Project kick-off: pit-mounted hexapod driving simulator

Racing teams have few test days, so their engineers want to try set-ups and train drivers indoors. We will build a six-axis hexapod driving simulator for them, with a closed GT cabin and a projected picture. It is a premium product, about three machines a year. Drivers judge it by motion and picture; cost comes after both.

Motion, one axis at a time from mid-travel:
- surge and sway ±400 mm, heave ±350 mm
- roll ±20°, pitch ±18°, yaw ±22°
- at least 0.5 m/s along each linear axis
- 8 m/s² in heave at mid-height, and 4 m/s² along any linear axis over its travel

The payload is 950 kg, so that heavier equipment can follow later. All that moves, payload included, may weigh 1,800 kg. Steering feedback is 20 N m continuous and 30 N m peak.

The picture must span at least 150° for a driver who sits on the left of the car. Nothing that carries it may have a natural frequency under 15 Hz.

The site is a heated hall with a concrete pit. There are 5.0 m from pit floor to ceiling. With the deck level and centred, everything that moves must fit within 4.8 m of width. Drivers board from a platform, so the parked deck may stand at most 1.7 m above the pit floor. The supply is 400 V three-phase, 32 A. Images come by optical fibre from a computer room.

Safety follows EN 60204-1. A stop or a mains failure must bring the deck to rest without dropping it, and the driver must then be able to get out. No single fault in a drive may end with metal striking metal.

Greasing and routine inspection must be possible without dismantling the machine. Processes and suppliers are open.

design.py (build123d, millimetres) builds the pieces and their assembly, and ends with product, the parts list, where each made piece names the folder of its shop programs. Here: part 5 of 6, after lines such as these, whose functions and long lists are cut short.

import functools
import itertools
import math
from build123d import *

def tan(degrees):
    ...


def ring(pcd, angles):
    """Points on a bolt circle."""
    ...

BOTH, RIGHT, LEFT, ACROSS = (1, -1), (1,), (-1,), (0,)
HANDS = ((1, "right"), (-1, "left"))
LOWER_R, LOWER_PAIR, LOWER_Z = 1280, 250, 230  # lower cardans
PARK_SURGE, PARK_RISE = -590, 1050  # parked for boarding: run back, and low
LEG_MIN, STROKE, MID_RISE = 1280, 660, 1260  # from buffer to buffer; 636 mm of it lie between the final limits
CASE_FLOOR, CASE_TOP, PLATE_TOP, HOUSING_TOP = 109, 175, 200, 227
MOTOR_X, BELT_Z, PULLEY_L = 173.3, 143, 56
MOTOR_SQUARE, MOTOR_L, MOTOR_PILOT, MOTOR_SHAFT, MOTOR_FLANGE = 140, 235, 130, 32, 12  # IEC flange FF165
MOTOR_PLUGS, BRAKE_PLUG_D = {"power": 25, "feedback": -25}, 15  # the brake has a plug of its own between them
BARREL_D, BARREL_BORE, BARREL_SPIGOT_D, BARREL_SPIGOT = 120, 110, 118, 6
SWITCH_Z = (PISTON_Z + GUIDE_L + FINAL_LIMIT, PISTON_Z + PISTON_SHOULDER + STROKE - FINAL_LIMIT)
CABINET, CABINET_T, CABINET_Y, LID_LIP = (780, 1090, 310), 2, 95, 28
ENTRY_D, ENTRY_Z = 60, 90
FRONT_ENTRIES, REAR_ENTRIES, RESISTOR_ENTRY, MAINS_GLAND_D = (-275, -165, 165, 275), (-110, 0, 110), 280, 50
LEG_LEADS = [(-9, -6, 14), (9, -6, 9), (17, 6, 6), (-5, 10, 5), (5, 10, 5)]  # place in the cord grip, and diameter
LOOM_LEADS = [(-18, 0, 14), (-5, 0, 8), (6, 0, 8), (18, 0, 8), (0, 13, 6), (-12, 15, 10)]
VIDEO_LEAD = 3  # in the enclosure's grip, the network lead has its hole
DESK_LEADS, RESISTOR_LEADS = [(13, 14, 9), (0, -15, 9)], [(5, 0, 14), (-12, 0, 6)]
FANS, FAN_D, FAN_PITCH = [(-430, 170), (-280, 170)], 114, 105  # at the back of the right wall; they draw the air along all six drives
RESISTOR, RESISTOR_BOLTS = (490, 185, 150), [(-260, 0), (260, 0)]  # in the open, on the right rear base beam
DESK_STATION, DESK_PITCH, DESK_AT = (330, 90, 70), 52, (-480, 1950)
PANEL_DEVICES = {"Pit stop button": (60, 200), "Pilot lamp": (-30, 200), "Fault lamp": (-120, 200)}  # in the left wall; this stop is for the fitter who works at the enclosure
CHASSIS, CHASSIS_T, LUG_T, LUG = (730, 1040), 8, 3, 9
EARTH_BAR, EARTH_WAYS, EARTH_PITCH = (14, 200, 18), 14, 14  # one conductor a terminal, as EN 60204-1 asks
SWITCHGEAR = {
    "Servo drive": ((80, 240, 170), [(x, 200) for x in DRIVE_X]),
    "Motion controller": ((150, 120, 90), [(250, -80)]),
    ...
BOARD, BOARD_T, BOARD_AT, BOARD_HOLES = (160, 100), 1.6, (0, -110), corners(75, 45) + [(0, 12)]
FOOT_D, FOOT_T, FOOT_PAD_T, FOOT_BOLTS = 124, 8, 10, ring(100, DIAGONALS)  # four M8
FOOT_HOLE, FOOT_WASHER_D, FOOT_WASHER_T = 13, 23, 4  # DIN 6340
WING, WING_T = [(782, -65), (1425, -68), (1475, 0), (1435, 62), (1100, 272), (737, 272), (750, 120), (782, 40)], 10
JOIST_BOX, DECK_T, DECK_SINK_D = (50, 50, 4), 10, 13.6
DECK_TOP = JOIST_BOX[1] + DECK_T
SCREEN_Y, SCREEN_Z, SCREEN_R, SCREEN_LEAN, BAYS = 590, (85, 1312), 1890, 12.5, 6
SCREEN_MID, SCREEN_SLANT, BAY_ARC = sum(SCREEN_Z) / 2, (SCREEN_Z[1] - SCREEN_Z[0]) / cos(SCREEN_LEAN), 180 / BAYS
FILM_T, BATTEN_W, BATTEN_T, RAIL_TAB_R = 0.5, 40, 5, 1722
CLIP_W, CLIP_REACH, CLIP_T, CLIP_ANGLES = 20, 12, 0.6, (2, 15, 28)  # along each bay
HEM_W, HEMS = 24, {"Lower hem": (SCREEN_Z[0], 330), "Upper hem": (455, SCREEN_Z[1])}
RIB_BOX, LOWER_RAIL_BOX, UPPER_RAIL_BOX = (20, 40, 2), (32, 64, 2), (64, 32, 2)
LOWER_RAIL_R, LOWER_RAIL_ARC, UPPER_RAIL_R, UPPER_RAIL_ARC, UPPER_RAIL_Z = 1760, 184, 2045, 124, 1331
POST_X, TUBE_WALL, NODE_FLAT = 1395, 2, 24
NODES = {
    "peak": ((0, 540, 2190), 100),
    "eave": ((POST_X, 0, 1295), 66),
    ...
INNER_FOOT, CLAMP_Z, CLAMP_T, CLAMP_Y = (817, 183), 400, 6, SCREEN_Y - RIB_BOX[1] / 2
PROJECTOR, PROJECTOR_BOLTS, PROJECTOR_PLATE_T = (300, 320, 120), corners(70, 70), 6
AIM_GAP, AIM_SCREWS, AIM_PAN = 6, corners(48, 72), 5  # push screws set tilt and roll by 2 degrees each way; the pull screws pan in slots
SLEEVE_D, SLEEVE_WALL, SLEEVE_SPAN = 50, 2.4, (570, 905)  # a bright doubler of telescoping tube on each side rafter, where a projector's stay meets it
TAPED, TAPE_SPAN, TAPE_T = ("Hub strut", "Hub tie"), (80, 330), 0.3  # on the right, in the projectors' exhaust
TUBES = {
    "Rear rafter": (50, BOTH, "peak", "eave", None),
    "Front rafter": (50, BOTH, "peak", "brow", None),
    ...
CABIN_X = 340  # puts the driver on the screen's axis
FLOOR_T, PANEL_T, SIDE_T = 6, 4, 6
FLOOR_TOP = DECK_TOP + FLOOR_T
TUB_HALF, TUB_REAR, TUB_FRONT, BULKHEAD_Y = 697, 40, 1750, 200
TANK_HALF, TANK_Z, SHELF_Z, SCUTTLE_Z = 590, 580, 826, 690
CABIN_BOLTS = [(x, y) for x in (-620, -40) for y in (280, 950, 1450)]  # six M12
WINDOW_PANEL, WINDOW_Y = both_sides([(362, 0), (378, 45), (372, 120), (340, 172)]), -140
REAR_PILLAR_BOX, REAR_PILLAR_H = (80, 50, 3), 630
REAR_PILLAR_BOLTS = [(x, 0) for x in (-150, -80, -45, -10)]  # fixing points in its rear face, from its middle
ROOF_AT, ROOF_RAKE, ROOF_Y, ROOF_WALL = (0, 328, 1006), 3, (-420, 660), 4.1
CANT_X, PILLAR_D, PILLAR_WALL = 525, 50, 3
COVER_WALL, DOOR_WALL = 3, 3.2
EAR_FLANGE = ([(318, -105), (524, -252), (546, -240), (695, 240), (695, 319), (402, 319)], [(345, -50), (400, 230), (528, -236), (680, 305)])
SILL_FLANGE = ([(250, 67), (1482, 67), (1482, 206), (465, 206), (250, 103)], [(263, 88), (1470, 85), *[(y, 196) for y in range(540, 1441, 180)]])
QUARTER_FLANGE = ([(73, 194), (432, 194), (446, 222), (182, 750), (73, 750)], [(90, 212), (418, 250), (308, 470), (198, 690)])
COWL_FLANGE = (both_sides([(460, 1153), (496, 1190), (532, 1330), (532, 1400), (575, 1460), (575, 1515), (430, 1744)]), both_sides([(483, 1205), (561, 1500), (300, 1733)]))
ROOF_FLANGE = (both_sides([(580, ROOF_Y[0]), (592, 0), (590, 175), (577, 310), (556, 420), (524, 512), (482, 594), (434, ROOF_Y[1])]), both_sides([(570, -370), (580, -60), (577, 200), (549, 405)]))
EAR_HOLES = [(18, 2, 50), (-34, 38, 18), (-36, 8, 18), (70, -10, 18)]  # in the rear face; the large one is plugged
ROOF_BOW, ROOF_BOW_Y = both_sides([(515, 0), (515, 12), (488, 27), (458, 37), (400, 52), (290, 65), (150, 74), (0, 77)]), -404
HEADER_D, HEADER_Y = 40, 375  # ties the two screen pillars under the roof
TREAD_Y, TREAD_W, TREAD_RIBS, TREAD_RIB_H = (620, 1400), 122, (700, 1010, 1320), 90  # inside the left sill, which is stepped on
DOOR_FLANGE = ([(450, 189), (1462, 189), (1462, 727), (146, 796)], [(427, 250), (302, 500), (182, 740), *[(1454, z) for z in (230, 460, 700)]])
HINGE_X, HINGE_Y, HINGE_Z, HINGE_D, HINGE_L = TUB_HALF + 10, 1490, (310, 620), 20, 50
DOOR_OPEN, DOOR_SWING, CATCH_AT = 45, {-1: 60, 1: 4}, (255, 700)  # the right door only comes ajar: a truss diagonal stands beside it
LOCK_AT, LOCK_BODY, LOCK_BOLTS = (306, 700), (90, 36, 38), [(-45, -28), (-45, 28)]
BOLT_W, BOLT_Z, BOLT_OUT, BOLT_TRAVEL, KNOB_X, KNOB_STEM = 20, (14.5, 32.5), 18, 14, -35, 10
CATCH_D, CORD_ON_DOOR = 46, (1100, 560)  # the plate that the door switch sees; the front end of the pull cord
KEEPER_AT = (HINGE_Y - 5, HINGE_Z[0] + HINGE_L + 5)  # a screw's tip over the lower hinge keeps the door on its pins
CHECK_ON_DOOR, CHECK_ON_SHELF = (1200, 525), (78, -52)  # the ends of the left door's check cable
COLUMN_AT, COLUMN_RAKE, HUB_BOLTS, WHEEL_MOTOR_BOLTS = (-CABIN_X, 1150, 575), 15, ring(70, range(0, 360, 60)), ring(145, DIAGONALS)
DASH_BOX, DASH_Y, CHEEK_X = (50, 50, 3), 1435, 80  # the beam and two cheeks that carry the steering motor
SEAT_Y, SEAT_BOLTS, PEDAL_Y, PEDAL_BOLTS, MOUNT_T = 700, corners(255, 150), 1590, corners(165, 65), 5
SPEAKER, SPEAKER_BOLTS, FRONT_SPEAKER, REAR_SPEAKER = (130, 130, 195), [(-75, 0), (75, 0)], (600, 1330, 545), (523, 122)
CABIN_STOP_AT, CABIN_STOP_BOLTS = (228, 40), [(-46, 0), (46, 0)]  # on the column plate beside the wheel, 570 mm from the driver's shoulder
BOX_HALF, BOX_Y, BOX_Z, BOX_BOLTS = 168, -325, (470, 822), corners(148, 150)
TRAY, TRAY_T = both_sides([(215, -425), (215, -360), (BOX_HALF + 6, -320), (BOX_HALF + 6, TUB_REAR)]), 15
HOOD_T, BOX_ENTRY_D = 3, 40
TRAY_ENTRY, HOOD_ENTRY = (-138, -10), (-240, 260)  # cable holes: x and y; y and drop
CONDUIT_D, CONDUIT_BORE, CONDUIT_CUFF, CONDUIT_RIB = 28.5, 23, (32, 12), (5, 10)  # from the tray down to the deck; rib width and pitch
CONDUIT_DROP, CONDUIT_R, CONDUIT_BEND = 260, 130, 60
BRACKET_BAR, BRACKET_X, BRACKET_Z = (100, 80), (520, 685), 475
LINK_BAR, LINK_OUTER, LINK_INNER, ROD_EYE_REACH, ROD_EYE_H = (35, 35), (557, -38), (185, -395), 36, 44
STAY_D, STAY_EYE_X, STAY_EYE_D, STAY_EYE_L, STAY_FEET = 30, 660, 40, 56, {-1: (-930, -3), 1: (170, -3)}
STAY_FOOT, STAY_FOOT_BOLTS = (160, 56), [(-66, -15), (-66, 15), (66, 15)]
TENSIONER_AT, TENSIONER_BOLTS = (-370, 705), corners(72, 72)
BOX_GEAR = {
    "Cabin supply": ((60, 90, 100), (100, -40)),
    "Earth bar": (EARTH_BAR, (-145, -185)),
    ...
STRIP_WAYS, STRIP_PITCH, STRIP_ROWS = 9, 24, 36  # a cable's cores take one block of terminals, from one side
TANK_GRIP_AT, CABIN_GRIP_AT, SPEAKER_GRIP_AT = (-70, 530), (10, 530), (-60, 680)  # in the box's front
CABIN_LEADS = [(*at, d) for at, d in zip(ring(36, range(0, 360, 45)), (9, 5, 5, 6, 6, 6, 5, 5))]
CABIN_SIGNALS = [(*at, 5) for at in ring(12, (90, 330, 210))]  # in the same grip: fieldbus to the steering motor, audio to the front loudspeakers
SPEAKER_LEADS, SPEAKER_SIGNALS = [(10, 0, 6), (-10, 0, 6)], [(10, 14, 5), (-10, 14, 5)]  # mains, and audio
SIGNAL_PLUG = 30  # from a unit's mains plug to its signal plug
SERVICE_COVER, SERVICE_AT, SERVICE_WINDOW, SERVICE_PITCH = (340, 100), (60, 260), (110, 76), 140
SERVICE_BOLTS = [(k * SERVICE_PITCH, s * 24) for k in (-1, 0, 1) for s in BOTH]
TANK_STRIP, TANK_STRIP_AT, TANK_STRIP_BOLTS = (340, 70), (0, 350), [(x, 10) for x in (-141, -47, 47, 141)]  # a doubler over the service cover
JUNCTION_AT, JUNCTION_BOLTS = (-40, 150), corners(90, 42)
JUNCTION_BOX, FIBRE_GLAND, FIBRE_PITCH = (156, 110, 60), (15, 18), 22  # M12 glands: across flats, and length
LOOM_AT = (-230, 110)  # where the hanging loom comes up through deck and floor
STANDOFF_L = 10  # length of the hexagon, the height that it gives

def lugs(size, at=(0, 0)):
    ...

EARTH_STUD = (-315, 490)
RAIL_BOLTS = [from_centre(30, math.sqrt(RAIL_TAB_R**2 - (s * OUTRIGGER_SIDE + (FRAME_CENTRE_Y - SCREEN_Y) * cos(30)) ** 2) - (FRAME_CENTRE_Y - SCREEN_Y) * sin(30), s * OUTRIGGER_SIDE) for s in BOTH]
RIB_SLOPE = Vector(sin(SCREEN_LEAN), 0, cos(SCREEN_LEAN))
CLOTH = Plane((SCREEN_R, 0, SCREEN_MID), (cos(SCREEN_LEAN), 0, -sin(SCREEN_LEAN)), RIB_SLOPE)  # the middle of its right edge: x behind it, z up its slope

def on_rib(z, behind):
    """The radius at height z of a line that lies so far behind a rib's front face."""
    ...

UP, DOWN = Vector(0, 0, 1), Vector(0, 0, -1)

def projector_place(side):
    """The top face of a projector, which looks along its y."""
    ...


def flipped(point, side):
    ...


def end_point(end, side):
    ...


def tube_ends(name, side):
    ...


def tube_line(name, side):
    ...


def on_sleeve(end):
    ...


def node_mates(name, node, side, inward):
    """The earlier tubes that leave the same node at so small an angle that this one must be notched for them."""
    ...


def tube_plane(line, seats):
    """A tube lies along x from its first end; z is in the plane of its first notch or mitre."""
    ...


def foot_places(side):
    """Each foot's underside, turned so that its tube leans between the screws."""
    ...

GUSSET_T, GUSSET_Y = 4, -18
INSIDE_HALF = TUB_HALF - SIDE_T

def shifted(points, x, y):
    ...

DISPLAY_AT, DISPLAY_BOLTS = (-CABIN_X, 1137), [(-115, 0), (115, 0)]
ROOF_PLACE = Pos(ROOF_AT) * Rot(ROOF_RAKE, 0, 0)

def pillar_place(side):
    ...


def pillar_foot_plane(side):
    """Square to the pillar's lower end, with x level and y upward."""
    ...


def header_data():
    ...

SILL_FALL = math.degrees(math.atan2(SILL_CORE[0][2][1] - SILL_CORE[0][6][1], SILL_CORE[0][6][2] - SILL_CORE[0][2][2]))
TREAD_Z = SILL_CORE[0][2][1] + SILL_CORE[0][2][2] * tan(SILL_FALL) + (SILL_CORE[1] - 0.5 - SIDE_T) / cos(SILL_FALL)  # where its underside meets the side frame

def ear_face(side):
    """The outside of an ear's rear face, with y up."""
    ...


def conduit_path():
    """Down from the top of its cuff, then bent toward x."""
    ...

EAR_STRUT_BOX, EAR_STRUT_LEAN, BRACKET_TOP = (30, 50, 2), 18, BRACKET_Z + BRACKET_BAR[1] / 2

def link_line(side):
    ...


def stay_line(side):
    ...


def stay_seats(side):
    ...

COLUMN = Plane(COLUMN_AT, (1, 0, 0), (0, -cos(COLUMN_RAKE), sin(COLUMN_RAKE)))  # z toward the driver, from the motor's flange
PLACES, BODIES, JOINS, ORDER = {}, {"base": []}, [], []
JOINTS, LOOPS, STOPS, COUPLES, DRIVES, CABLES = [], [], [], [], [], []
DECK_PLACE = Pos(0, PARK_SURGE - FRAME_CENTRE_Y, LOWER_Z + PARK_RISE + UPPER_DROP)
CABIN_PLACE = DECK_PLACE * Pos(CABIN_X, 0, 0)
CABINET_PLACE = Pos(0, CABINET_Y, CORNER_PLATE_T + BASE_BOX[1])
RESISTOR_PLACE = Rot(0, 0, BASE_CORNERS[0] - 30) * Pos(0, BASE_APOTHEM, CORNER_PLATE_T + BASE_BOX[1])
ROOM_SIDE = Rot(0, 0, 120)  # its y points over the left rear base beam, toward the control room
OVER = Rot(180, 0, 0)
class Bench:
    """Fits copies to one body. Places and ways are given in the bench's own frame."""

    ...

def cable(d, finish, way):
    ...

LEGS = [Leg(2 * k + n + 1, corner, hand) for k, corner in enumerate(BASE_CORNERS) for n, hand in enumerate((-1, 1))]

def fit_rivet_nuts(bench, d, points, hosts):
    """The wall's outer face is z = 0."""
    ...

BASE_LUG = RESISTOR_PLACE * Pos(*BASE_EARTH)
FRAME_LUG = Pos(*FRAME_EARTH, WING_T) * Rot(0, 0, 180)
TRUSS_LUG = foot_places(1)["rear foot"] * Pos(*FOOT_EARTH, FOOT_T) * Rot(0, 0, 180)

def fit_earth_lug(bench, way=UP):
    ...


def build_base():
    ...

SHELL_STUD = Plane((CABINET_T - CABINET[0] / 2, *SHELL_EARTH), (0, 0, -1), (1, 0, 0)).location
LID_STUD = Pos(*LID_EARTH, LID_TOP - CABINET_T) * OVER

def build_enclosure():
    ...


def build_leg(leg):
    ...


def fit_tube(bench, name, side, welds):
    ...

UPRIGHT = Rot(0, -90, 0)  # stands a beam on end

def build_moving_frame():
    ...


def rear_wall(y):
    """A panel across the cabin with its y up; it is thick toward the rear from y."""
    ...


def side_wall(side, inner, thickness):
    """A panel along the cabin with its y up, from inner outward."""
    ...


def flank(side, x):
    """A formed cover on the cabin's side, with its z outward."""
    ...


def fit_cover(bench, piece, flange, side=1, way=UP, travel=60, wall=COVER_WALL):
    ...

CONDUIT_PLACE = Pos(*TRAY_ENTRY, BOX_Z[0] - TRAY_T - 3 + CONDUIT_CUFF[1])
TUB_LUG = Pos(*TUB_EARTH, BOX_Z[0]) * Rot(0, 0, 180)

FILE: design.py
def build_cabin():
    cabin = Bench("deck", CABIN_PLACE)
    tub = cabin.aside("tub")
    floor = tub.put("Floor pan", Pos(0, 0, DECK_TOP))
    wall = tub.put("Tank wall", Plane((0, TUB_REAR, 0), (-1, 0, 0), (0, 1, 0)).location, weld=floor)
    bulkhead = tub.put("Seat bulkhead", rear_wall(BULKHEAD_Y + PANEL_T), weld=floor)
    tank_top = tub.put("Tank top", Pos(0, 0, TANK_Z), (0, -1, 0), 200, weld=[wall, bulkhead])
    sides = {s: tub.put("Side frame", side_wall(s, INSIDE_HALF, SIDE_T), (s, 0, 0), 200, weld=[floor, bulkhead]) for s in BOTH}
    front = tub.put("Front bulkhead", rear_wall(TUB_FRONT + PANEL_T), (0, 1, 0), weld=[floor, *sides.values()])
    tray = tub.put("Box tray", Pos(0, 0, BOX_Z[0] - TRAY_T), (0, -1, 0), weld=wall)
    hood = tub.put("Box hood", Pos(0, 0, BOX_Z[1]) * Rot(0, 180, 0), UP, 150, weld=tray)
    box_side = tub.put("Box side", side_wall(1, BOX_HALF - HOOD_T, HOOD_T), (1, 0, 0), weld=[hood, tray])
    box_front = tub.put("Box front", rear_wall(TUB_REAR + PANEL_T), UP, 250, weld=[tank_top, hood, box_side])
    box_face = Pos(0, 0, sum(BOX_Z) / 2) * rear_wall(BOX_Y)
    tub.put("Box frame", box_face, (0, -1, 0), 120, weld=[hood, tray])
    struts, pillars = [], {}
    for s in BOTH:
        place = Pos(s * (TUB_HALF + REAR_PILLAR_BOX[0] / 2), 45, FLOOR_TOP + REAR_PILLAR_H / 2) * Rot(0, 0, 90) * UPRIGHT
        pillars[tub.put("Rear pillar", place, (s, 0, 0), 160, weld=[sides[s], floor])] = place
        bracket = tub.put("Stay bracket", Pos(s * sum(BRACKET_X) / 2, TUB_REAR - BRACKET_BAR[0] / 2, BRACKET_Z) * Rot(0, 90 - 90 * s, 0), (0, -1, 0), weld=wall)
        rise = Vector(0, tan(EAR_STRUT_LEAN), 1) * (SHELF_Z - BRACKET_TOP)
        struts.append(tub.put("Shelf strut", Plane(Vector(s * 615, -15, BRACKET_TOP) + rise / 2, rise, (-1, 0, 0)).location, weld=bracket))
        tub.put("Speaker shelf", Pos(flipped(FRONT_SPEAKER, s) - UP * SIDE_T), (-s, 0, 0), weld=sides[s])
        tub.step([tub.copy("Hinge pin half", Pos(s * HINGE_X, HINGE_Y, z), weld=sides[s]) for z in HINGE_Z], (s, 0, 0))
    shelf = tub.put("Parcel shelf", Pos(0, 0, SHELF_Z), weld=[bulkhead, *sides.values(), *struts])
    cheeks = [tub.put("Column cheek", Pos(COLUMN_AT[0], 0) * side_wall(s, CHEEK_X, SIDE_T), weld=front) for s in BOTH]
    dash = tub.put("Dash beam", Pos(0, DASH_Y, SCUTTLE_Z - DASH_BOX[1] / 2), weld=[*cheeks, *sides.values()])
    scuttle = tub.put("Scuttle", Pos(0, 0, SCUTTLE_Z), weld=[front, dash, *sides.values()])
    tub.put("Column plate", COLUMN.location, (0, -1, 0), 100, weld=[scuttle, *cheeks])
    on_shelf = Pos(0, 0, SHELF_Z + PANEL_T)
    tub.put("Window panel", on_shelf * rear_wall(WINDOW_Y), weld=shelf)
    strips, posts = [], []
    for s in BOTH:
        foot = tub.put("Pillar foot", pillar_foot_plane(s).location, weld=scuttle)
        posts.append(tub.put("Screen pillar", pillar_place(s), (-s, 0, 0), 90, weld=foot))
    tub.at(ROOF_PLACE).put("Screen header", tube_plane(*header_data()[1:]).location, [(0, -HEADER_Y - HEADER_D, 0), UP * 200], weld=posts)
    hoop = tub.put("Roll hoop", on_shelf * rear_wall(ROOF_AT[1]), [(0, -20, 0), UP * 300], weld=shelf)
    for s, pillar in zip(BOTH, posts):
        strips.append(tub.put("Cant strip", ROOF_PLACE * Pos(s * CANT_X, 0, -PANEL_T / 2) * Rot(0, 90 - 90 * s, 0) * Pos(0, 0, -PANEL_T / 2), weld=[pillar, hoop]))
    tub.put("Roof bow", ROOF_PLACE * rear_wall(ROOF_BOW_Y), weld=strips)
    sill = tub.at(Pos(-TUB_HALF, 0, TREAD_Z))
    ribs = [sill.put("Tread rib", Plane((0, y, 0), (-1, 0, 0), (0, 1, 0)).location, (-1, 0, 0), weld=sides[-1]) for y in TREAD_RIBS]
    sill.put("Sill tread", Rot(0, 0, 90) * Rot(-SILL_FALL, 0, 0), (-1, 0, 0), 200, weld=[sides[-1], *ribs])
    cabin.step(["@tub"], UP, 100)
    footwell = [(CABIN_X, -700, 0), (0, 0, 1200)]  # the way out from under the scuttle
    cabin.screws(12, 35, [(x, y) for x, y in CABIN_BOLTS if y < COLUMN_AT[1]], FLOOR_TOP, [UP * 40, (CABIN_X, 100, 0), footwell[1]])
    cabin.screws(12, 35, [(x, y) for x, y in CABIN_BOLTS if y > COLUMN_AT[1]], FLOOR_TOP, [UP * 40, *footwell])
    cabin.step([cabin.copy("Nut M12", Pos(x, y, JOIST_BOX[1]) * OVER) for x, y in CABIN_BOLTS], DOWN, 22)

    cabin.step([cabin.copy("Pillar plug", place * Pos(REAR_PILLAR_H / 2, 0), press=pillar) for pillar, place in pillars.items()], UP, 25)
    for pillar, place in pillars.items():
        back = cabin.at(place * Pos(0, 0, REAR_PILLAR_BOX[1] / 2))
        fit_rivet_nuts(back, 6, REAR_PILLAR_BOLTS, [pillar] * len(REAR_PILLAR_BOLTS))
        back.screws(6, 20, REAR_PILLAR_BOLTS, -0.1)
    cabin.put("Floor grip", Pos(*LOOM_AT, FLOOR_TOP - FLOOR_T / 2), [DOWN * 200, (0, -400, 0)], snap=floor)
    cabin.put("Bulkhead grommet", rear_wall(BULKHEAD_Y) * Pos(-JUNCTION_AT[0], JUNCTION_AT[1]), (0, 1, 0), 30, snap=bulkhead)
    # controls
    for piece, y, bolts in (("Pedal box", PEDAL_Y, PEDAL_BOLTS), ("Seat", SEAT_Y, SEAT_BOLTS)):
        spot = cabin.at(Pos(-CABIN_X, y, FLOOR_TOP))
        spot.put(piece, way=[UP * 30, *footwell] if y == PEDAL_Y else UP)
        spot.screws(8, 20, bolts, MOUNT_T, [UP * 300, *footwell] if y == PEDAL_Y else UP)
    column = cabin.at(COLUMN.location)
    wheel = column.at(body="steering wheel")
    stator, shaft = column.copy("Wheel motor stator"), wheel.copy("Wheel motor rotor")
    cabin.step([stator, shaft], [COLUMN.z_dir * -160, DOWN * 60, (CABIN_X, 0, 0), (0, -750, 0), (1200, 0, 0)])
    column.screws(8, 25, WHEEL_MOTOR_BOLTS, 10)
    column.put("Cabin stop button", Pos(*CABIN_STOP_AT, 10))
    column.screws(4, 10, shifted(CABIN_STOP_BOLTS, *CABIN_STOP_AT), 10 + LUG_T, [UP * 120, (1200, 0, 0)])
    wheel.put("Steering wheel", Pos(0, 0, 150))
    wheel.screws(5, 12, HUB_BOLTS, 154)
    JOINTS.append({"name": "steering", "type": "hinge", "on": "deck", "moves": wheel.body, "at": column.point(0, 0, 0), "axis": column.way(UP), "range": [-450, 450]})
    DRIVES.append({"joint": "steering", "by": [stator, shaft], "rated": 20, "peak": 30, "speed": 1500})
    small = [("Display", Pos(*DISPLAY_AT, SCUTTLE_Z + PANEL_T), DISPLAY_BOLTS)]
    for piece, place, bolts in small + [("Loudspeaker", Pos(flipped(FRONT_SPEAKER, s)), SPEAKER_BOLTS) for s in BOTH]:
        cabin.put(piece, place, (0, -1, 0))
        cabin.at(place).screws(4, 8, bolts, LUG_T)
    for s in BOTH:
        spot, past_strut = cabin.at(Pos(flipped((*REAR_SPEAKER, TANK_Z + PANEL_T), s))), [(-s * 30, 0, 0), (0, -600, 0)]
        spot.put("Loudspeaker", Rot(0, 0, 180), past_strut)
        spot.screws(4, 8, SPEAKER_BOLTS, LUG_T, [UP * 12, (0, -75, 0), *past_strut])

    # what hangs on the back
    for piece, at, sheet in (("Tank grip", TANK_GRIP_AT, wall), ("Cabin grip", CABIN_GRIP_AT, wall), ("Speaker grip", SPEAKER_GRIP_AT, box_front)):
        cabin.put(piece, rear_wall(TUB_REAR + PANEL_T / 2) * Pos(*at), [(0, -30, 0), UP * 40, (0, -500, 0)], snap=sheet)
    outlet = cabin.put("Tray grommet", Pos(*TRAY_ENTRY, BOX_Z[0]), [DOWN * 30, (0, -600, 0)], snap=tray)
    fit_earth_lug(cabin.at(TUB_LUG), [UP * 100, (0, 500, 0)])
    for piece, (size, at) in BOX_GEAR.items():
        way = [UP * 130, (-0.4 * at[0], 0, 0), (0, -500, 0)] if at[0] else [UP * 130, (0, -500, 0)]
        cabin.put(piece, Pos(*at, BOX_Z[0]), way)
        cabin.screws(5, 10, lugs(size, at), BOX_Z[0] + LUG_T, [UP * 200, *way[1:]])
    cabin.put("Box grommet", Plane((-BOX_HALF, HOOD_ENTRY[0], BOX_Z[1] - HOOD_ENTRY[1]), z_dir=(-1, 0, 0)).location, (-1, 0, 0), 20, snap=hood)
    for piece, place, d, length, bolts, thickness in (
        ("Harness tensioner", rear_wall(BULKHEAD_Y) * Pos(*TENSIONER_AT), 8, 25, TENSIONER_BOLTS, 8),
        ("Service cover", rear_wall(TUB_REAR) * Pos(*SERVICE_AT), 4, 10, SERVICE_BOLTS, PANEL_T),
        ("Tank strip", rear_wall(TUB_REAR) * Pos(*TANK_STRIP_AT), 4, 10, TANK_STRIP_BOLTS, PANEL_T),
        ("Box cover", box_face * Pos(0, 0, 8), 8, 12, BOX_BOLTS, PANEL_T),
    ):
        cabin.at(place).put(piece)
        cabin.at(place).screws(d, length, bolts, thickness)
    nuts = [cabin.copy("Nut M8", rear_wall(BULKHEAD_Y + PANEL_T) * Pos(x, z) * OVER) for x, z in shifted(TENSIONER_BOLTS, *TENSIONER_AT)]
    cabin.step(nuts, [(0, 30, 0), (CABIN_X, 0, 0), footwell[1]])
    cabin.step([cabin.copy("Shoulder straps", linked="Harness tensioner-1")], in_place="threaded")
    for s, hand in HANDS:
        inner, outer = link_line(s)
        link = cabin.aside(f"{hand} link")
        level = UP.cross(outer - inner)
        link.put("Rear link", Plane((inner + outer) / 2, outer - inner, (outer - inner).cross(level)).location)
        for here, there in ((inner, outer), (outer, inner)):
            link.step([link.copy("Link eye", Plane(here, there - here, (outer - inner).cross(level)).location), link.copy("Link ball", Pos(here))], (here - there).normalized(), 30)
        cabin.step([f"@{hand} link"])
        for end in (inner, outer):
            cabin.screws(12, 60, [(end.X, end.Y)], end.Z + ROD_EYE_H / 2)
        top, bottom = stay_line(s)
        stay, eye_place = cabin.aside(f"{hand} stay"), Pos(top) * rear_wall(STAY_EYE_L / 2)
        foot = stay.put("Stay foot", Pos(bottom - UP * FOOT_T))
        strut = stay.put(f"Cabin stay {hand}", tube_plane(stay_line(s), stay_seats(s)).location, weld=foot)
        stay.put("Stay eye", eye_place, (0, -1, 0), weld=strut)
        cabin.step([f"@{hand} stay"], (0, -1, 0), 30)
        cabin.at(eye_place).screws(12, 80, [(0, 0)], STAY_EYE_L)
        cabin.at(Pos(bottom)).screws(8, 16, STAY_FOOT_BOLTS, 0, [UP * 17, (0, -600, 0)])

    junction = cabin.at(rear_wall(TUB_REAR) * Pos(-JUNCTION_AT[0], JUNCTION_AT[1]))
    junction.put("Junction box")
    junction.screws(4, 8, JUNCTION_BOLTS, LUG_T)
    cabin.put("Conduit", CONDUIT_PLACE, [DOWN * (CONDUIT_CUFF[1] + 1), (0, -600, 0)], press=outlet)
    # bodywork
    fit_cover(cabin.at(Pos(0, 0, SCUTTLE_Z + PANEL_T)), "Dash cowl", COWL_FLANGE, way=(0, 1, 0), travel=700)
    for s, hand in HANDS:
        fit_cover(cabin.at(on_shelf), f"Ear {hand}", EAR_FLANGE, s, (s, 0, 0), 400)
        cabin.at(on_shelf * ear_face(s).location).put("Ear plug", Pos(s * EAR_HOLES[0][0], EAR_HOLES[0][1]), [UP * 9, (s * 150, 0, 0)], snap=f"Ear {hand}-1")
        fit_cover(cabin.at(flank(s, TUB_HALF)), f"Sill {hand}", SILL_FLANGE, s, travel=200)
        fit_cover(cabin.at(flank(s, TUB_HALF)), f"Quarter panel {hand}", QUARTER_FLANGE, s, travel=100)
        inside = cabin.at(Plane((s * INSIDE_HALF, 0, 0), (0, -s, 0), (-s, 0, 0)).location)  # the side frame's inner face
        inside.put("Limit switch", Pos(-s * CATCH_AT[0], CATCH_AT[1]), [UP * 30, (-s * 250, 0, 0), DOWN * 600])
        ajar, hinge = DOOR_OPEN if s < 0 else 0, Pos(s * HINGE_X, HINGE_Y)
        door = cabin.at(hinge * Rot(0, 0, s * ajar) * hinge.inverse(), f"{hand} door").aside(f"{hand} door")
        panel = door.put(f"Door panel {hand}", side_wall(s, HINGE_X - PANEL_T / 2, PANEL_T))
        door.step([door.copy("Hinge socket half", hinge * Pos(0, 0, z), weld=panel) for z in HINGE_Z], (0, 1, 0))
        lock_place = Plane((s * (HINGE_X - PANEL_T / 2), *LOCK_AT), (0, -1, 0), (-s, 0, 0)).location
        door.at(lock_place).step([door.copy("Clinch nut M6", lock_place * Pos(u, v, -PANEL_T) * OVER, press=panel) for u, v in LOCK_BOLTS], DOWN)
        latch = Bench(door.body, door.frame * lock_place)
        slider = latch.at(body=f"{hand} latch")
        if s < 0:
            anchor = door.at(flank(1, PANEL_T / 2 - HINGE_X) * Pos(*CORD_ON_DOOR) * Rot(0, 0, 170))
            anchor.put("Clinch nut M6", Pos(0, 0, -PANEL_T) * OVER, DOWN, press=panel)
            anchor.put("Check eye")
            anchor.screws(6, 12, [(0, 0)], LUG_T)
            cable(4, BLACK, anchor.via(((30, 0, 2), (1, 0, 0.1))) + slider.via(((KNOB_X - KNOB_STEM / 2, 0, LOCK_BODY[2] + 5), (1, 0, 0))))
            lining = door.at(flank(1, PANEL_T / 2 - HINGE_X) * Pos(*CHECK_ON_DOOR))
            lining.put("Clinch nut M6", Pos(0, 0, -PANEL_T) * OVER, DOWN, press=panel)
            under = cabin.at(Pos(flipped(FRONT_SPEAKER, s) + (*CHECK_ON_SHELF, -SIDE_T)) * Rot(0, 180, 0))
            for end, way in ((lining, UP), (under, [UP * 30, (600, 0, 0)])):
                end.put("Check eye", way=way)
                end.screws(6, 12, [(0, 0)], LUG_T, way)
            cable(4, "stainless steel", under.via(((30, 0, 2), (1, 0, 0.3)), (210, 25, 50)) + lining.via(((30, 0, 2), (-1, 0.2, -0.8))))
        fit_cover(door.at(flank(s, HINGE_X + PANEL_T / 2)), f"Door skin {hand}", DOOR_FLANGE, s, wall=DOOR_WALL)
        striker = door.put("Catch plate", flank(s, TUB_HALF) * Pos(s * CATCH_AT[0], CATCH_AT[1]), (-s, 0, 0), glue=panel)
        cabin.step([f"@{hand} door"], UP, 32)
        inside.screws(8, 12, [(-s * KEEPER_AT[0], KEEPER_AT[1])], 0, [UP * 30, (s * 700, 0, 0), (0, 1200, 0)])
        lock, bolt = latch.copy("Door lock"), slider.copy("Door bolt")
        latch.step([lock, bolt], [UP * 20, (-300, 0, 0), (0, s * 160, 0), DOWN * 700] if s > 0 else UP)
        latch.screws(6, 12, LOCK_BOLTS, LUG_T, [UP * 80, (-300, 0, 0), (0, s * 160, 0), DOWN * 700] if s > 0 else UP)
        JOINTS.append({"name": slider.body, "type": "slide", "on": door.body, "moves": slider.body, "at": latch.point(KNOB_X, 0, sum(BOLT_Z) / 2), "axis": latch.way((-1, 0, 0)), "range": [0, BOLT_TRAVEL], "holds_by": [lock, bolt]})
        STOPS.extend({"joint": slider.body, "at": at, "between": [bolt, lock]} for at in (0, BOLT_TRAVEL))
        JOINTS.append({"name": f"{hand} door", "type": "hinge", "on": "deck", "moves": door.body, "at": cabin.point(s * HINGE_X, HINGE_Y, HINGE_Z[0]), "axis": [0, 0, s], "range": [-ajar, DOOR_SWING[s] - ajar],
                       "after": {slider.body: BOLT_TRAVEL}, "holds_by": "hand"})
        # on the left, the check cable comes taut just before the panel's tail lands
        STOPS.extend([{"joint": f"{hand} door", "at": -ajar, "between": [striker, sides[s]]}, {"joint": f"{hand} door", "at": DOOR_SWING[s] - ajar, "between": [panel, sides[s]]}])
    fit_cover(cabin.at(ROOF_PLACE), "Roof", ROOF_FLANGE, wall=ROOF_WALL)


def build_screen_frame(jig, nodes):
    cage = jig.aside("screen frame").at(Pos(0, SCREEN_Y))
    lower = cage.put("Lower rail")
    for bolt in (flipped(p, s) - (0, SCREEN_Y, 0) for p in RAIL_BOLTS for s in BOTH):
        cage.put("Rail tab", Plane(bolt, bolt, UP).location, -bolt.normalized(), weld=lower)
    middle = (LOWER_RAIL_BOX[1] + UPPER_RAIL_Z) / 2
    ribs = [cage.put("Screen rib", Rot(0, 0, k * BAY_ARC) * Plane((on_rib(middle, RIB_BOX[0] / 2), 0, middle), RIB_SLOPE, (0, 1, 0)).location, weld=lower) for k in range(BAYS + 1)]
    cage.put("Upper rail", Pos(0, 0, UPPER_RAIL_Z), weld=ribs[1:-1] + nodes)
    halves = {0: ribs[:BAYS // 2 + 1], 90: ribs[BAYS // 2:]}  # they butt on the middle rib
    battens = {end: [cage.put(piece, Rot(0, 0, start), (0, -1, 0), 2200, weld=on) for start, on in halves.items()] for end, piece in ((1, "Upper batten"), (-1, "Lower batten"))}
    for s in BOTH:
        cage.at(Rot(0, 0, 90 + s * LOWER_RAIL_ARC / 2) * Pos(LOWER_RAIL_R, 0, LOWER_RAIL_BOX[1] / 2) * Rot(0, 0, s * 90)).put("Rail plug", way=(1, 0, 0), travel=25, press=lower)
    jig.step(["@screen frame"], DOWN, 100)
    return ribs, battens


def bolt_foot(bench, length, way):
    bench.put("Foot washer", Pos(0, 0, FOOT_T), way, 20)
    bench.screws(8, length, [(0, 0)], FOOT_T + FOOT_WASHER_T, way)


def build_truss():
    deck = Bench("deck", DECK_PLACE)
    jig = deck.aside("truss")
    (peak, hub), feet, taped = tube_line("Crown post", 1), [], []
    parts = dict.fromkeys([("peak", side) for side in BOTH], jig.put("Peak node", Plane(peak, z_dir=peak - hub).location))
    for name, (_, sides, _, last, _) in TUBES.items():
        if name == "Side post":  # from here on the tubes close round the screen
            ribs, battens = build_screen_frame(jig, [parts["hanger", side] for side in BOTH])
        for side in (s or 1 for s in sides):
            a, b = tube_line(name, side)
            seats = []
            for (end, hand), inward in zip(tube_ends(name, side), (b - a, a - b)):
                seats += (end in NODES and node_mates(name, end, hand, inward)[:1]) or [(end if isinstance(end, str) else "sleeve" if on_sleeve(end) else end[0], hand)]
            member = parts[name, side] = fit_tube(jig, name, side, [parts[seat] for seat in seats if seat in parts])
            if len(sides) == 1:
                parts[name, -side] = member
            along = jig.at(Plane(a, z_dir=b - a).location)
            if name == "Side rafter":
                parts["sleeve", side] = along.put("Rafter sleeve", Pos(0, 0, SLEEVE_SPAN[0]), travel=(b - a).length, weld=member)
            if name in TAPED and side > 0:
                taped.append((along, member))
            if last in NODES and (last, side) not in parts:
                place = Plane(b, z_dir=UP if last == "hanger" else b - a).location
                parts[last, side] = jig.put("Eave node" if last == "eave" else "Node", place, (b - a).normalized(), weld=member)
            elif "foot" in last:
                feet.append((foot_places(side)[last], member))
    for side in (1, 0, -1):
        hangers = ("Side hanger", "Outer stay", "Inner stay") if side else ("Middle hanger", "Middle stay")
        jig.put("Projector plate", projector_place(side), DOWN, weld=[parts[name, side or 1] for name in hangers])
    for place, member in feet:
        jig.put("Post foot", place, DOWN, weld=member)
    for side, rib in ((1, ribs[0]), (-1, ribs[-1])):
        node = end_point("eave", side)
        corner = node + Vector(-side * math.sqrt(30**2 - GUSSET_Y**2), GUSSET_Y - GUSSET_T * (side < 0), -math.sqrt(25**2 - GUSSET_Y**2))
        jig.put("Post gusset", Plane(corner, (-side, 0, 0), (0, -side, 0)).location, (0, -1, 0), weld=[parts["Rear post", side], parts["Rear eave", side]])
        normal = Vector(-side, 0, 0).cross(end_point("peak", side) - node)
        jig.put("Gable gusset", Plane(node, (-side, 0, 0), normal).offset(-GUSSET_T / 2).location, normal.normalized() * -side, weld=[parts["Rear rafter", side], parts["Rear eave", side]])
        stays = [parts[name, side] for name, row in TUBES.items() if "clamp" in row[3] and side in row[1]]
        jig.put("Screen clamp", Plane((side * on_rib(CLAMP_Z, 32), CLAMP_Y, CLAMP_Z - 8), flipped(RIB_SLOPE, side), (0, -1, 0)).location, (side, 0, 0), 100, weld=[rib, *stays])
    for along, member in taped:
        along.step([along.copy("Heat tape", Pos(0, 0, TAPE_SPAN[0]), glue=member)], in_place="wound")
    screen = jig.at(Pos(0, SCREEN_Y))
    cloth = screen.copy("Screen film")
    screen.step([cloth], in_place="opened")  # unrolled from the middle outward
    for angle in (k * BAY_ARC + along for k in range(BAYS) for along in CLIP_ANGLES):
        for end, batten in battens.items():
            edge = screen.at(Rot(0, 0, angle) * CLOTH.location * Pos((FILM_T + BATTEN_T) / 2, 0, end * SCREEN_SLANT / 2) * Rot(90 - 90 * end, 0, 0))
            edge.put("Cloth clip", travel=CLIP_REACH + 1, clamp=[cloth, batten[angle > 90]])
    for (side, rib), (piece, (z, _)) in itertools.product(((1, ribs[0]), (-1, ribs[-1])), HEMS.items()):
        place = Plane((side * on_rib(z, RIB_BOX[0] - HEM_W / 2), CLAMP_Y, z), flipped(RIB_SLOPE, side), (0, -1, 0)).location
        jig.put(piece, place, [(0, -1, 0), (side * 600, 0, 0)], glue=rib)
    for side in (1, 0, -1):
        hanger = jig.at(projector_place(side))
        hanger.screws(6, PROJECTOR_PLATE_T + AIM_GAP, AIM_SCREWS, PROJECTOR_PLATE_T)
        hanger.put("Projector", Pos(0, 0, -AIM_GAP), DOWN, 100)
        hanger.screws(6, 20, PROJECTOR_BOLTS, PROJECTOR_PLATE_T)
        # a safety wire from the projector's security bar, round the tube above it, and back
        chord, bar = end_point(("Inner rafter", 600) if side else ("Projector bar", 220), side or 1), Vector(-side * PROJECTOR[0] / 2 or PROJECTOR[0] / 2, -105, -AIM_GAP - 15)
        start = Vector((projector_place(side) * Pos(bar)).position)
        out = (chord - start).normalized()
        round_it = out.cross(Vector(1, 0, 0) if not side else end_point("hanger", side) - end_point("peak", side)).normalized()
        cable(3, "stainless steel", deck.via(start, (chord + round_it * 26, out), (chord + out * 26, -round_it), (chord - round_it * 26, -out), start + round_it * -3))
    deck.step(["@truss"], [UP * 100, (0, -180, 0), UP * 1200])
    for side in BOTH:
        for name, place in foot_places(side).items():
            for bolt in FOOT_BOLTS:
                hole = (place * Pos(*bolt)).position
                from_rear = [UP * 21, (hole - place.position) * 0.55, (side * 200, 0, 0), (0, -1300, 0)]
                bolt_foot(deck.at(Pos(hole)), 20, from_rear if name in ("rear foot", "middle foot") else UP)
        for hole in RAIL_BOLTS:
            bolt_foot(deck.at(Pos(flipped(hole, side))), 30, UP)
    for lug in (FRAME_LUG, TRUSS_LUG):
        fit_earth_lug(deck.at(lug), [UP * 25, (0, 1300, 0)])


# ======== Cables
BLACK, ORANGE, GREEN, GREY, WHITE = "black rubber", "#b8552e rubber", "#2f5a3a rubber", "grey rubber", "white rubber"
EARTH = "#9ab520 rubber"
CHASSIS_TOP = CABINET_T + CHASSIS_T
LEG_DRIVES = (2, 3, 5, 4, 1, 0)  # which drive, from the left, feeds each leg
LEG_ENTRIES = ((-110, -1), (110, -1), (275, 1), (165, 1), (-165, 1), (-275, 1))  # each leg's cord grip: x, and front or rear
LIMIT_PLUGS = [(-55 + 22 * k, 40) for k in range(len(LEGS))]  # on the limit board
BOARD_SUPPLY, BOARD_OUTPUT = (-55, -41), (35, -41)
SUPPLY_WAY = [(-1990, 2050), (-1950, 1540), (-1770, 1110), (-1540, 900), (-1340, 980), (-1100, 1150), (-500, 1230)]  # over the pit floor
RELEASE_PITCH, FEED_PITCH = 28, 18  # between the legs' terminals on the brake release and the feed block
CABLE_SPARE = 14  # between cables that run side by side


def terminal(piece, row, x=0, n=0):
    """A terminal on top of a unit in the enclosure; row is 1 for the front one."""
    (_, depth, height), places = SWITCHGEAR[piece]
    return Vector(places[n][0] + x, places[n][1] + row * (depth / 2 - 15), CHASSIS_TOP + height)


def earth_terminal(k, in_box=False):
    """On the earth bar of the enclosure or of the rear box, counted from its front end."""
    (x, y), floor = (BOX_GEAR["Earth bar"][1], BOX_Z[0]) if in_box else (SWITCHGEAR["Earth bar"][1][0], CHASSIS_TOP)
    return Vector(x, y + ((EARTH_WAYS - 1) / 2 - k) * EARTH_PITCH, floor + EARTH_BAR[2])


def lug_terminal(place):
    return (place * Pos(22, 0, LUG_T)).position


def box_terminal(piece, row, x=0):
    """A terminal on top of a unit in the rear box."""
    (_, depth, height), at = BOX_GEAR[piece]
    return Vector(at[0] + x, at[1] + row * (depth / 2 - 15), BOX_Z[0] + height)


def strip_terminal(k):
    """On the terminal strip, counted from its front end, left and right in turn."""
    (_, _, height), (x, y) = BOX_GEAR["Terminal strip"]
    return Vector(x + (k % 2 - 0.5) * STRIP_ROWS, y + ((STRIP_WAYS - 1) / 2 - k // 2) * STRIP_PITCH, BOX_Z[0] + height)


def board_terminal(at, x=0):
    return Vector(BOARD_AT[0] + at[0] + x, BOARD_AT[1] + at[1], CHASSIS_TOP + STANDOFF_L + BOARD_T)


def hop(bench, d, finish, start, end, height, first=UP, last=DOWN):
    """A lead that arches from one terminal to another."""
    middle = (start + end) / 2
    cable(d, finish, bench.via((start, first), ((middle.X, middle.Y, height), (end.X - start.X, end.Y - start.Y, 0)), (end, last)))


def wire_leg(leg, drive, entry):
    """Power, feedback, brake and two limit leads: a slack loop at the cardan, under the base beam, and in by a cord grip."""
    barrel, box = Bench(f"{leg.name} barrel", leg.barrel.location), Bench("base", CABINET_PLACE)
    floor = Bench("base", Rot(0, 0, leg.corner + leg.hand * 60 - 90))
    (x, wall), h = entry, leg.hand
    plug_x, plug_z, under = MOTOR_X + MOTOR_SQUARE / 2 + 16, PLATE_TOP + MOTOR_L - 85, -math.copysign(1, leg.barrel.y_dir.Z)
    ends = [(d, finish, y, terminal("Servo drive", 1, y, drive)) for d, finish, y in ((14, ORANGE, MOTOR_PLUGS["power"]), (9, GREEN, MOTOR_PLUGS["feedback"]))]
    ends.append((6, BLACK, 0, terminal("Brake release", -1, (drive - 2.5) * RELEASE_PITCH)))
    leads = [(d, finish, [((plug_x, y, plug_z), DOWN), ((plug_x + 60, y, CASE_TOP), (0.2, 0, -1))], end) for d, finish, y, end in ends]
    for s, z in zip(BOTH, SWITCH_Z):
        y = under * (100 + 4 * s)
        way = [((-BARREL_D / 2 - 40, 0, z), (-1, 0, 0)), ((-120, under * 35, z - 10), (0, under, -0.3)), ((-40, under * 72, z - 70), (1, 0.1 * under, -0.7))]
        way += [((0, under * 64, level), DOWN) for level in (z - 180, SWITCH_Z[0] + 40) if s < 0]
        leads.append((5, BLACK, way + [((150, y, PLATE_TOP + 25), (1, 0, 0)), ((plug_x + 60, y, CASE_FLOOR), (1, 0, -1))], board_terminal(LIMIT_PLUGS[drive], 4 * s)))
    for lane, ((d, finish, way, end), (u, v, _)) in enumerate(zip(leads, LEG_LEADS)):
        aside = lane * CABLE_SPARE
        way = barrel.via(*way) + floor.via(((h * (640 + aside), 900, d / 2), (-0.3 * h, -1, 0)) if leg.corner + h * 60 != 90 else ((h * (560 + aside), 1060 + aside, d / 2), (-h, 0, 0)))
        if leg.corner + h * 60 != 90:
            way += floor.via(((h * (630 + aside), 820, d / 2), (0, -1, 0)), ((h * (630 + aside), 585, d / 2), (0, -1, 0)))
        if abs(x) > 200:
            way += Bench("base").via(*[((math.copysign(660 + aside, x), y, d / 2), (0, 1, 0)) for y in (520, 830)])
        way += box.via(*[((x + u, wall * (CABINET[1] / 2 + out), ENTRY_Z + v), (0, -wall, 0)) for out in (25, -25)])
        way += box.via(((x + u, wall * 390, 250 + v), (0, -wall, 0)))
        if wall * end.Y < 200:
            way += box.via(((end.X, end.Y + wall * 75, 250 + v), (0, -wall, 0)))
        cable(d, finish, way + box.via((end, DOWN)))

def wire_enclosure():
    box, half_x, half_y = Bench("base", CABINET_PLACE), CABINET[0] / 2, CABINET[1] / 2
    inlet = terminal("Main isolator", 1)
    cable(30, BLACK, Bench("base").via(*[(x, y, 15) for x, y in SUPPLY_WAY], ((-250, 1200, 15), (1, -0.3, 0))) + box.via(
        *[((0, half_y + out, ENTRY_Z), (0, -1, 0)) for out in (120, -10)], ((0, 310, 285), (0, -1, 0)), ((inlet.X + 50, inlet.Y + 120, 270), (-0.5, -1, -0.2)), (inlet, DOWN)))
    hop(box, 14, BLACK, terminal("Main isolator", -1), terminal("Mains filter", -1), 175)
    hop(box, 14, BLACK, terminal("Mains filter", 1), terminal("Contactor", -1), 185)
    hop(box, 8, BLACK, terminal("Mains filter", 1, -18), terminal("Control breaker", 1), 215)
    hop(box, 8, BLACK, terminal("Mains filter", 1, 18), terminal("Deck breaker", 1), 200)
    hop(box, 8, BLACK, terminal("Control breaker", -1), terminal("Control supply", -1), 280)
    # earth: chassis, lid, shell, supply, chopper, control supply and the six drives; the last two terminals are for base and deck
    earths = [(lug_terminal(Pos(*EARTH_STUD, CHASSIS_TOP)), 60, DOWN), (lug_terminal(LID_STUD), 150, UP), (lug_terminal(SHELL_STUD), 85, (-1, 0, 0)), (inlet, 275, DOWN),
              (terminal("Brake chopper", 1, 14), 280, DOWN), (terminal("Control supply", -1, 20), 270, DOWN)]
    for k, (end, height, last) in enumerate(earths):
        hop(box, 6, EARTH, earth_terminal(k), end, height, last=last)
    for k in range(len(LEGS)):
        start, end = earth_terminal(len(earths) + k), terminal("Servo drive", 1, -33, k)
        cable(6, EARTH, box.via((start, UP), ((start.X, start.Y, end.Z), UP), (((start.X + end.X) / 2, start.Y, end.Z + 25 + 8 * k), (1, 0, 0)), (end, DOWN)))
    hop(box, 14, BLACK, terminal("Contactor", -1, 0, 1), terminal("Feed block", -1, -30), 190)
    hop(box, 8, BLACK, terminal("Feed block", -1, -48), terminal("Deck breaker", 1, 0, 1), 225)
    hop(box, 8, BLACK, terminal("Control breaker", -1, 14), terminal("Return battery", -1, -125), 180)
    hop(box, 8, GREY, terminal("Return battery", 1, 120), terminal("Brake chopper", 1, -14), 200)
    hop(box, 4, "yellow rubber", terminal("Safety relay", -1, 34), terminal("Return battery", 1, -125), 205)
    hop(box, 6, "blue rubber", terminal("Control supply", 1, 5), terminal("Battery unit", -1), 170)
    # out by a cord grip to the resistor: two power cores, earth, and its thermal switch, which the chopper passes on to the safety relay
    resistor, bond = ([((RESISTOR_ENTRY + u, -half_y - out, ENTRY_Z), (0, -1, 0)) for out in (-20, 30)] for u, _, _ in RESISTOR_LEADS)
    cable(14, GREY, box.via((terminal("Brake chopper", -1), UP), ((300, -475, 135), (-0.3, -1, 0)), *resistor) + Bench("base", RESISTOR_PLACE).via(((RESISTOR[0] / 2, 0, 70), (-1, 0, 0))))
    cable(6, EARTH, box.via((earth_terminal(12), UP), ((-310, 200, 265), (0.6, -1, 0)), ((255, -400, 230), (0.2, -1, -0.4)), *bond) + Bench("base").via((lug_terminal(BASE_LUG), DOWN)))
    hop(box, 4, "yellow rubber", terminal("Brake chopper", -1, -14), terminal("Safety relay", -1), 285)
    hop(box, 12, BLACK, terminal("Contactor", 1, -12), terminal("Contactor", 1, 12, 1), 175)
    for k in range(len(LEGS)):
        hop(box, 8, BLACK, terminal("Feed block", 1, (k - 2.5) * FEED_PITCH), terminal("Servo drive", -1, 0, k), 240)
        hop(box, 4, "blue rubber", terminal("Servo drive", -1, 7, k), terminal("Brake release", 1, (k - 2.5) * RELEASE_PITCH), 225)
        source = functools.partial(terminal, "Servo drive", -1, n=k + 1)
        hop(box, 6, "blue rubber", source(-14) if k < 5 else terminal("Battery unit", 1, 25), terminal("Servo drive", -1, 14, k), 220)
        hop(box, 6, GREEN, source(-28) if k < 5 else terminal("Motion controller", 1, 50), terminal("Servo drive", -1, 28, k), 210)
        hop(box, 4, "yellow rubber", terminal("Safety relay", 1, 12 + 5 * k), terminal("Servo drive", -1, -7, k), 230 + 6 * k)
        hop(box, 8, GREY, terminal("Servo drive", 1, -6, k + 1) if k < 5 else terminal("Brake chopper", 1), terminal("Servo drive", 1, 6, k), 230 if k < 5 else 290)
        hop(box, 10, ORANGE, terminal("Servo drive", 1, MOTOR_PLUGS["power"], k), terminal("Settling brake", -1, 25, k), 215)
        hop(box, 4, "yellow rubber", terminal("Settling brake", 1, 25, k - 1) if k else terminal("Safety relay", 1, -25), terminal("Settling brake", 1, -25, k), 85 if k else 270)
    supply = functools.partial(terminal, "Battery unit", 1)
    hop(box, 5, "blue rubber", supply(15), terminal("Motion controller", -1, 40), 220)
    hop(box, 5, "blue rubber", supply(-5), board_terminal(BOARD_SUPPLY), 190)
    hop(box, 5, "blue rubber", supply(-15), terminal("Safety relay", -1, 10), 230)
    hop(box, 6, "blue rubber", supply(-35), terminal("Brake release", -1, 82), 190)
    for piece, finish, start, height in (("Pilot lamp", "blue rubber", supply(-25), 235), ("Fault lamp", "yellow rubber", terminal("Safety relay", -1, 28), 185), ("Pit stop button", "yellow rubber", terminal("Safety relay", 1, -10), 180)):
        hop(box, 5, finish, start, Vector(45 - half_x, *PANEL_DEVICES[piece]), height, last=(-1, 0, 0))
    for n, (y, z) in enumerate(FANS):
        hop(box, 4, "blue rubber", supply(35 + 8 * n), Vector(half_x - CABINET_T - 19, y, z + 60), 280)
    hop(box, 9, GREY, board_terminal(BOARD_OUTPUT), terminal("Safety relay", -1, 22), 260)
    hop(box, 6, GREEN, terminal("Safety relay", 1, -17), terminal("Motion controller", 1, -40), 255)
    for n in (0, 1):
        hop(box, 4, "yellow rubber", terminal("Safety relay", 1, 6 * n), terminal("Contactor", 1, 15 - 30 * n, n), 165 + 20 * n)


def wire_deck():
    box, base, deck, cabin = Bench("base", CABINET_PLACE), Bench("base"), Bench("deck", DECK_PLACE), Bench("deck", CABIN_PLACE)
    x, z = -JUNCTION_AT[0], JUNCTION_AT[1]
    blocks, earths = map(strip_terminal, range(2 * STRIP_WAYS)), (earth_terminal(k, True) for k in range(EARTH_WAYS))
    room = base.at(ROOM_SIDE)

    def to_grip(start, grip, u, v):
        """From a terminal in the rear box out through its front."""
        over = [((start.X, y, start.Z + 65), (0, 1, 0)) for y in [min(start.Y + 70, -45)] + [-80] * (start.Y < -270)]
        return [(start, UP), *over, *[((grip[0] + u, TUB_REAR + out, grip[1] + v), (0, 1, 0)) for out in (-12, 16)]]

    # network, video fibres and the desk station's two leads come from the computer room, under the left rear base beam
    network, video, *desk = (room.via(*[((along, y, 5), (0, -1, 0)) for y in (1300, 820, 585)]) for along in range(-400, -461, -20))
    outside, inside = -CABINET[1] / 2 - 25, -CABINET[1] / 2 + 25
    cable(8, GREY, network + box.via(*[((LOOM_LEADS[VIDEO_LEAD][0], y, ENTRY_Z), (0, 1, 0)) for y in (outside, inside)], (100, -350, 215), (terminal("Motion controller", -1, 15), DOWN)))
    for (u, v, d), way, s, end in zip(DESK_LEADS, desk, BOTH, (terminal("Safety relay", -1, -22), terminal("Brake release", -1, -82))):
        cable(d, GREY, room.via(((DESK_AT[0] + s * DESK_PITCH, DESK_AT[1] - DESK_STATION[1] / 2, 25), (0, -1, 0))) + way
              + box.via(*[((u, y, ENTRY_Z + v), (0, 1, 0)) for y in (outside, inside)], (end.X / 3, -350, 235), (end, DOWN)))
    # the loom that hangs from the rear of the deck: supply, stop circuit, fieldbus, video fibres, earth and switched supply; its slack lies on the floor,
    # and the two supplies pass left of the king post
    starts = (terminal("Deck breaker", -1), terminal("Safety relay", -1, -10), terminal("Motion controller", -1, -10), None, earth_terminal(13), terminal("Deck breaker", -1, 0, 1))
    ends = (next(blocks), next(blocks), box_terminal("Cabin interface", 1, -24), None, next(earths), next(blocks))
    for (u, v, d), finish, start, end in zip(LOOM_LEADS, (BLACK, WHITE, GREY, WHITE, EARTH, BLACK), starts, ends):
        way = list(video)
        if start is not None:
            over = [((start.X + 20, 180, 275), (0, -1, 0))] * (finish == EARTH) + [((start.X / 2, -350, 215), (-start.X, -200, 0))]
            way = box.via((start, UP), *over, *[((u, y, ENTRY_Z + v), (0, -1, 0)) for y in (inside, outside)])
        way += base.via(((u, -680, 10 + v), (0, -1, 0)), ((u, -880, 10 + v), (0, -1, 0)), ((u, -1020 + v, 260), (0, -0.3, 1)))
        if finish == BLACK:
            way += deck.via(((u - 55, -85 - v, -520), UP), ((u - 55, -80 - v, -290), UP), ((0, 75 + v, -150), (1, 0.5, 0.3)))
        else:
            way += deck.via(((50 + 1.5 * u, -85 - v, -520), UP), ((95 + u, -70 - v, -290), UP))
        way += cabin.via(*[((LOOM_AT[0] + u, LOOM_AT[1] + v, level), UP) for level in (0, FLOOR_TOP + 10)])
        if end is None:
            way += cabin.via(((x - 130, LOOM_AT[1] + 10, z), (1, 0, 0)), ((x, TUB_REAR, z), (0, -1, 0)))
        else:
            way += cabin.via(((TANK_GRIP_AT[0] + u, 130 + v, 400), UP), *[(point, -Vector(heading)) for point, heading in reversed(to_grip(end, TANK_GRIP_AT, u, v))])
        cable(d, finish, way)
    # from the rear box down through the tank and the bulkhead, and along the floor: steering motor, pedals, display, stop button, front loudspeakers, door switches,
    # and the screened signal leads of steering motor and front loudspeakers
    column, audio = Plane(COLUMN.location), (box_terminal("Cabin interface", -1, along) for along in range(0, 25, 8))

    def to_wheel_motor(plug):
        return column.from_local_coords((65, 0, plug - 210)), (-1, 0, 0), [((-110, 1200 - plug, 80), (0, 1, 0)), (-160, 1350 - plug, 420)]

    def to_speaker(s, plug):
        return flipped(FRONT_SPEAKER, s) + (0, SPEAKER[1] / 2, 70 + plug), (0, -1, 0), [((-70, 1200, 80), (0, 1, 0)), ((s * 350, 1380, 80), (s, 0.2, 0)), ((s * 470, 1460, 540), UP)]

    for (start, end, way, before), (u, v, d) in zip((
        (next(blocks), *to_wheel_motor(0)),
        (box_terminal("Cabin interface", 1, -8), Vector(180 - CABIN_X - 50, PEDAL_Y, FLOOR_TOP + 30), (-1, 0, 0), [(-90, 1450, 80)]),
        (box_terminal("Cabin interface", 1, 8), Vector(DISPLAY_AT[0] + 100, DISPLAY_AT[1], SCUTTLE_Z + 60), (-1, 0, 0), [((-160, 1090, 670), UP)]),
        (next(blocks), column.from_local_coords((CABIN_STOP_AT[0], CABIN_STOP_AT[1] - 35, 40)), column.y_dir, [((-80, 1080, 200), UP)]),
        *[(next(blocks), *to_speaker(s, 0)) for s in BOTH],
        *[(next(blocks), Vector(s * (INSIDE_HALF - 40), *CATCH_AT), (s, 0, 0), [((s * 250, 250, 230), (s, 0, 0.4)), ((s * 600, 240, 560), UP)]) for s in BOTH],
        (box_terminal("Cabin interface", -1, -24), *to_wheel_motor(SIGNAL_PLUG)),
        *[(next(audio), *to_speaker(s, -SIGNAL_PLUG)) for s in BOTH],
    ), CABIN_LEADS + CABIN_SIGNALS):
        floor = [((u - 45, y, FLOOR_TOP + 34 + v), (0, 1, 0)) for y in (550, 940) if y < end.Y]
        cable(d, BLACK, cabin.via(*to_grip(start, CABIN_GRIP_AT, u, v), ((x + u, 120 + v, 350), DOWN), *[((x + u, BULKHEAD_Y + out, z + v), (0, 1, 0)) for out in (-15, 20)], *floor, *before, (end, way)))
    for source, leads, plug in ((blocks, SPEAKER_LEADS, 0), (audio, SPEAKER_SIGNALS, SIGNAL_PLUG)):
        for s, (u, v, d) in zip(BOTH, leads):
            cable(d, BLACK, cabin.via(*to_grip(next(source), SPEAKER_GRIP_AT, u, v), ((s * (REAR_SPEAKER[0] - SPEAKER[0] / 2), REAR_SPEAKER[1] + plug, TANK_Z + 45), (s, 0, 0))))

    # inside the rear box, and out to the harness tensioner
    for d, finish, start, end, height in (
        (8, BLACK, next(blocks), box_terminal("Tensioner drive", 1, -20), 200),
        (8, BLACK, next(blocks), box_terminal("Cabin supply", 1), 250),
        (5, "blue rubber", box_terminal("Cabin supply", -1), box_terminal("Cabin interface", 1, 24), 150),
        (5, GREEN, box_terminal("Cabin interface", -1, -15), box_terminal("Tensioner drive", -1), 200),
        (6, EARTH, next(earths), lug_terminal(TUB_LUG), 100),
        (6, EARTH, next(earths), box_terminal("Tensioner drive", 1, 20), 220),
    ):
        hop(cabin, d, finish, start, end, BOX_Z[0] + height)
    drive_x, entry_z = -BOX_GEAR["Tensioner drive"][0][0] / 2, BOX_Z[1] - HOOD_ENTRY[1]
    for v, d in ((-7, 12), (7, 9)):  # the tensioner's motor with its brake, and its encoder
        cable(d, WHITE, cabin.via(((TENSIONER_AT[0] + 70, BULKHEAD_Y - 495 + 2 * v, TENSIONER_AT[1] - 35), DOWN), *[((u, HOOD_ENTRY[0] + v, entry_z), (1, 0, 0)) for u in (-BOX_HALF - 20, drive_x)]))

    lanes, path = iter(ring(14, range(0, 360, 72))), CONDUIT_PLACE * conduit_path()

    def down_conduit(start):
        """From a terminal in the rear box to the deck."""
        u, v = next(lanes)
        inner = [(path @ t + Vector(0, -1, 0).cross(path % t) * u + (0, v, 0), path % t) for t in (0, CONDUIT_DROP / path.length, 1)]
        return cabin.via((start, UP), ((TRAY_ENTRY[0] + 10 + u, -60, BOX_Z[0] + 105), (0, 1, 0)), (inner[0][0] + UP * 20, DOWN), *inner)

    # moving frame and truss are each bonded by a lead of their own
    for k, lug in enumerate((FRAME_LUG, TRUSS_LUG)):
        way = down_conduit(next(earths)) + cabin.via(*[((along, -30, level + 6 * k), (1, 0, 0)) for along, level in ((20, DECK_TOP + 4), (80, DECK_TOP + 12), (260, DECK_TOP + 12), (410, DECK_TOP + 4))])
        cable(6, EARTH, way + deck.via(*[((along, -50, WING_T + 4), (1, 0, 0)) for along in (880, 1250)] * k, (lug_terminal(lug), (1, 0, -1))))

    # mains and video fibre up the right post, along the eave and up the hub strut to the projectors, and from one projector to the next
    hub, eave = tube_line("Hub strut", 1)

    def socket(side, across):
        top = Plane(projector_place(side))
        return top.from_local_coords((across, 5 - PROJECTOR[1] / 2, -45 - AIM_GAP)), top.y_dir

    for side, (d, finish, lane, plug) in itertools.product((1, 0, -1), ((8, BLACK, 0, 60), (4, WHITE, 6, 82))):
        u = 12 * side + lane
        if finish == WHITE:
            way = cabin.via(((x + JUNCTION_BOX[0] / 2 + FIBRE_GLAND[1], TUB_REAR - JUNCTION_BOX[2] / 3, z + side * FIBRE_PITCH), (1, 0, 0)))
        else:
            way = down_conduit(next(blocks)) + cabin.via(((40, 12 + 9 * side, DECK_TOP + 22), (1, 0.2, 0)), ((170, 24, DECK_TOP + 32 + 9 * side), (1, 0, 0)))
        way += cabin.via(((300, TUB_REAR - 15, 95 + u), (1, 0, -0.1)))
        way += deck.via(((850, u - 15, 45), (1, 0, -0.2)), ((1200, u - 15, 16), (1, 0.1, 0)), *[((POST_X - inboard + u, 35 + u, level), UP) for inboard, level in ((24, 190), (24, 700), (56, 1100))], ((1150, 32, eave.Z + u), (-1, 0, 0)), ((700, 32, eave.Z + u), (-1, 0, 0)),
                        *[(eave + (hub - eave) * share + (u, 18 + u / 2, u / 2 - 14), hub - eave) for share in (0.15, 0.62)])
        cable(d, finish, way + deck.via(*[(0, 440, 1740 + lane), (-200, 560, 1790 + lane)] * (side < 0), *[(215, 540, 1850 + lane)] * (side > 0), socket(side, plug)))
    for side in BOTH:
        (start, out), end = socket(0, 25 * side - 20), socket(side, -40)
        cable(5, WHITE, deck.via((start, -out), (side * 90, 400, 1960), (side * 190, 500, 2020), (side * 200, 660, 1920), end))


def lay_cables():
    for leg, drive, entry in zip(LEGS, LEG_DRIVES, LEG_ENTRIES):
        wire_leg(leg, drive, entry)
    wire_enclosure()
    wire_deck()


def build_all():
    build_base()
    build_enclosure()
    for leg in LEGS:
        build_leg(leg)
    build_moving_frame()
    build_cabin()
    build_truss()
    lay_cables()


def copies(piece, shape):
    return [place * shape for place in PLACES[piece]]


def pose(surge=0, sway=0, heave=0, roll=0, pitch=0, yaw=0):
    """The six legs' travel from parked, for a pose of the deck about mid-stroke."""
    parked = Pos(0, PARK_SURGE, LOWER_Z + PARK_RISE)
    move = Pos(sway, surge, LOWER_Z + MID_RISE + heave) * Rot(0, 0, yaw) * Rot(pitch, roll, 0) * parked.inverse()
    return {f"{leg.name}.slide": round(((move * Pos(leg.upper)).position - leg.lower).length - leg.length, 1) for leg in LEGS}


# ======== Materials, finishes and bought units
def thread(male, d, pitch, start, end):
    return {"male": male, "d": d, "pitch": pitch, "from": start if isinstance(start, tuple) else (0, 0, start), "to": end if isinstance(end, tuple) else (0, 0, end)}


def tapped_holes(d, pitch, points, top, bottom):
    return [thread(False, d, pitch, (x, y, top), (x, y, bottom)) for x, y in points]


def made(material, finish, *names, **more):
    return {name: {"folder": name.lower().replace(" ", "_"), "material": material, "finish": finish, **more} for name in names}


def bought(name, what, material, finish, grams, **more):
    return {name: {"bought": what, "material": material, "finish": finish, "grams": grams, **more}}
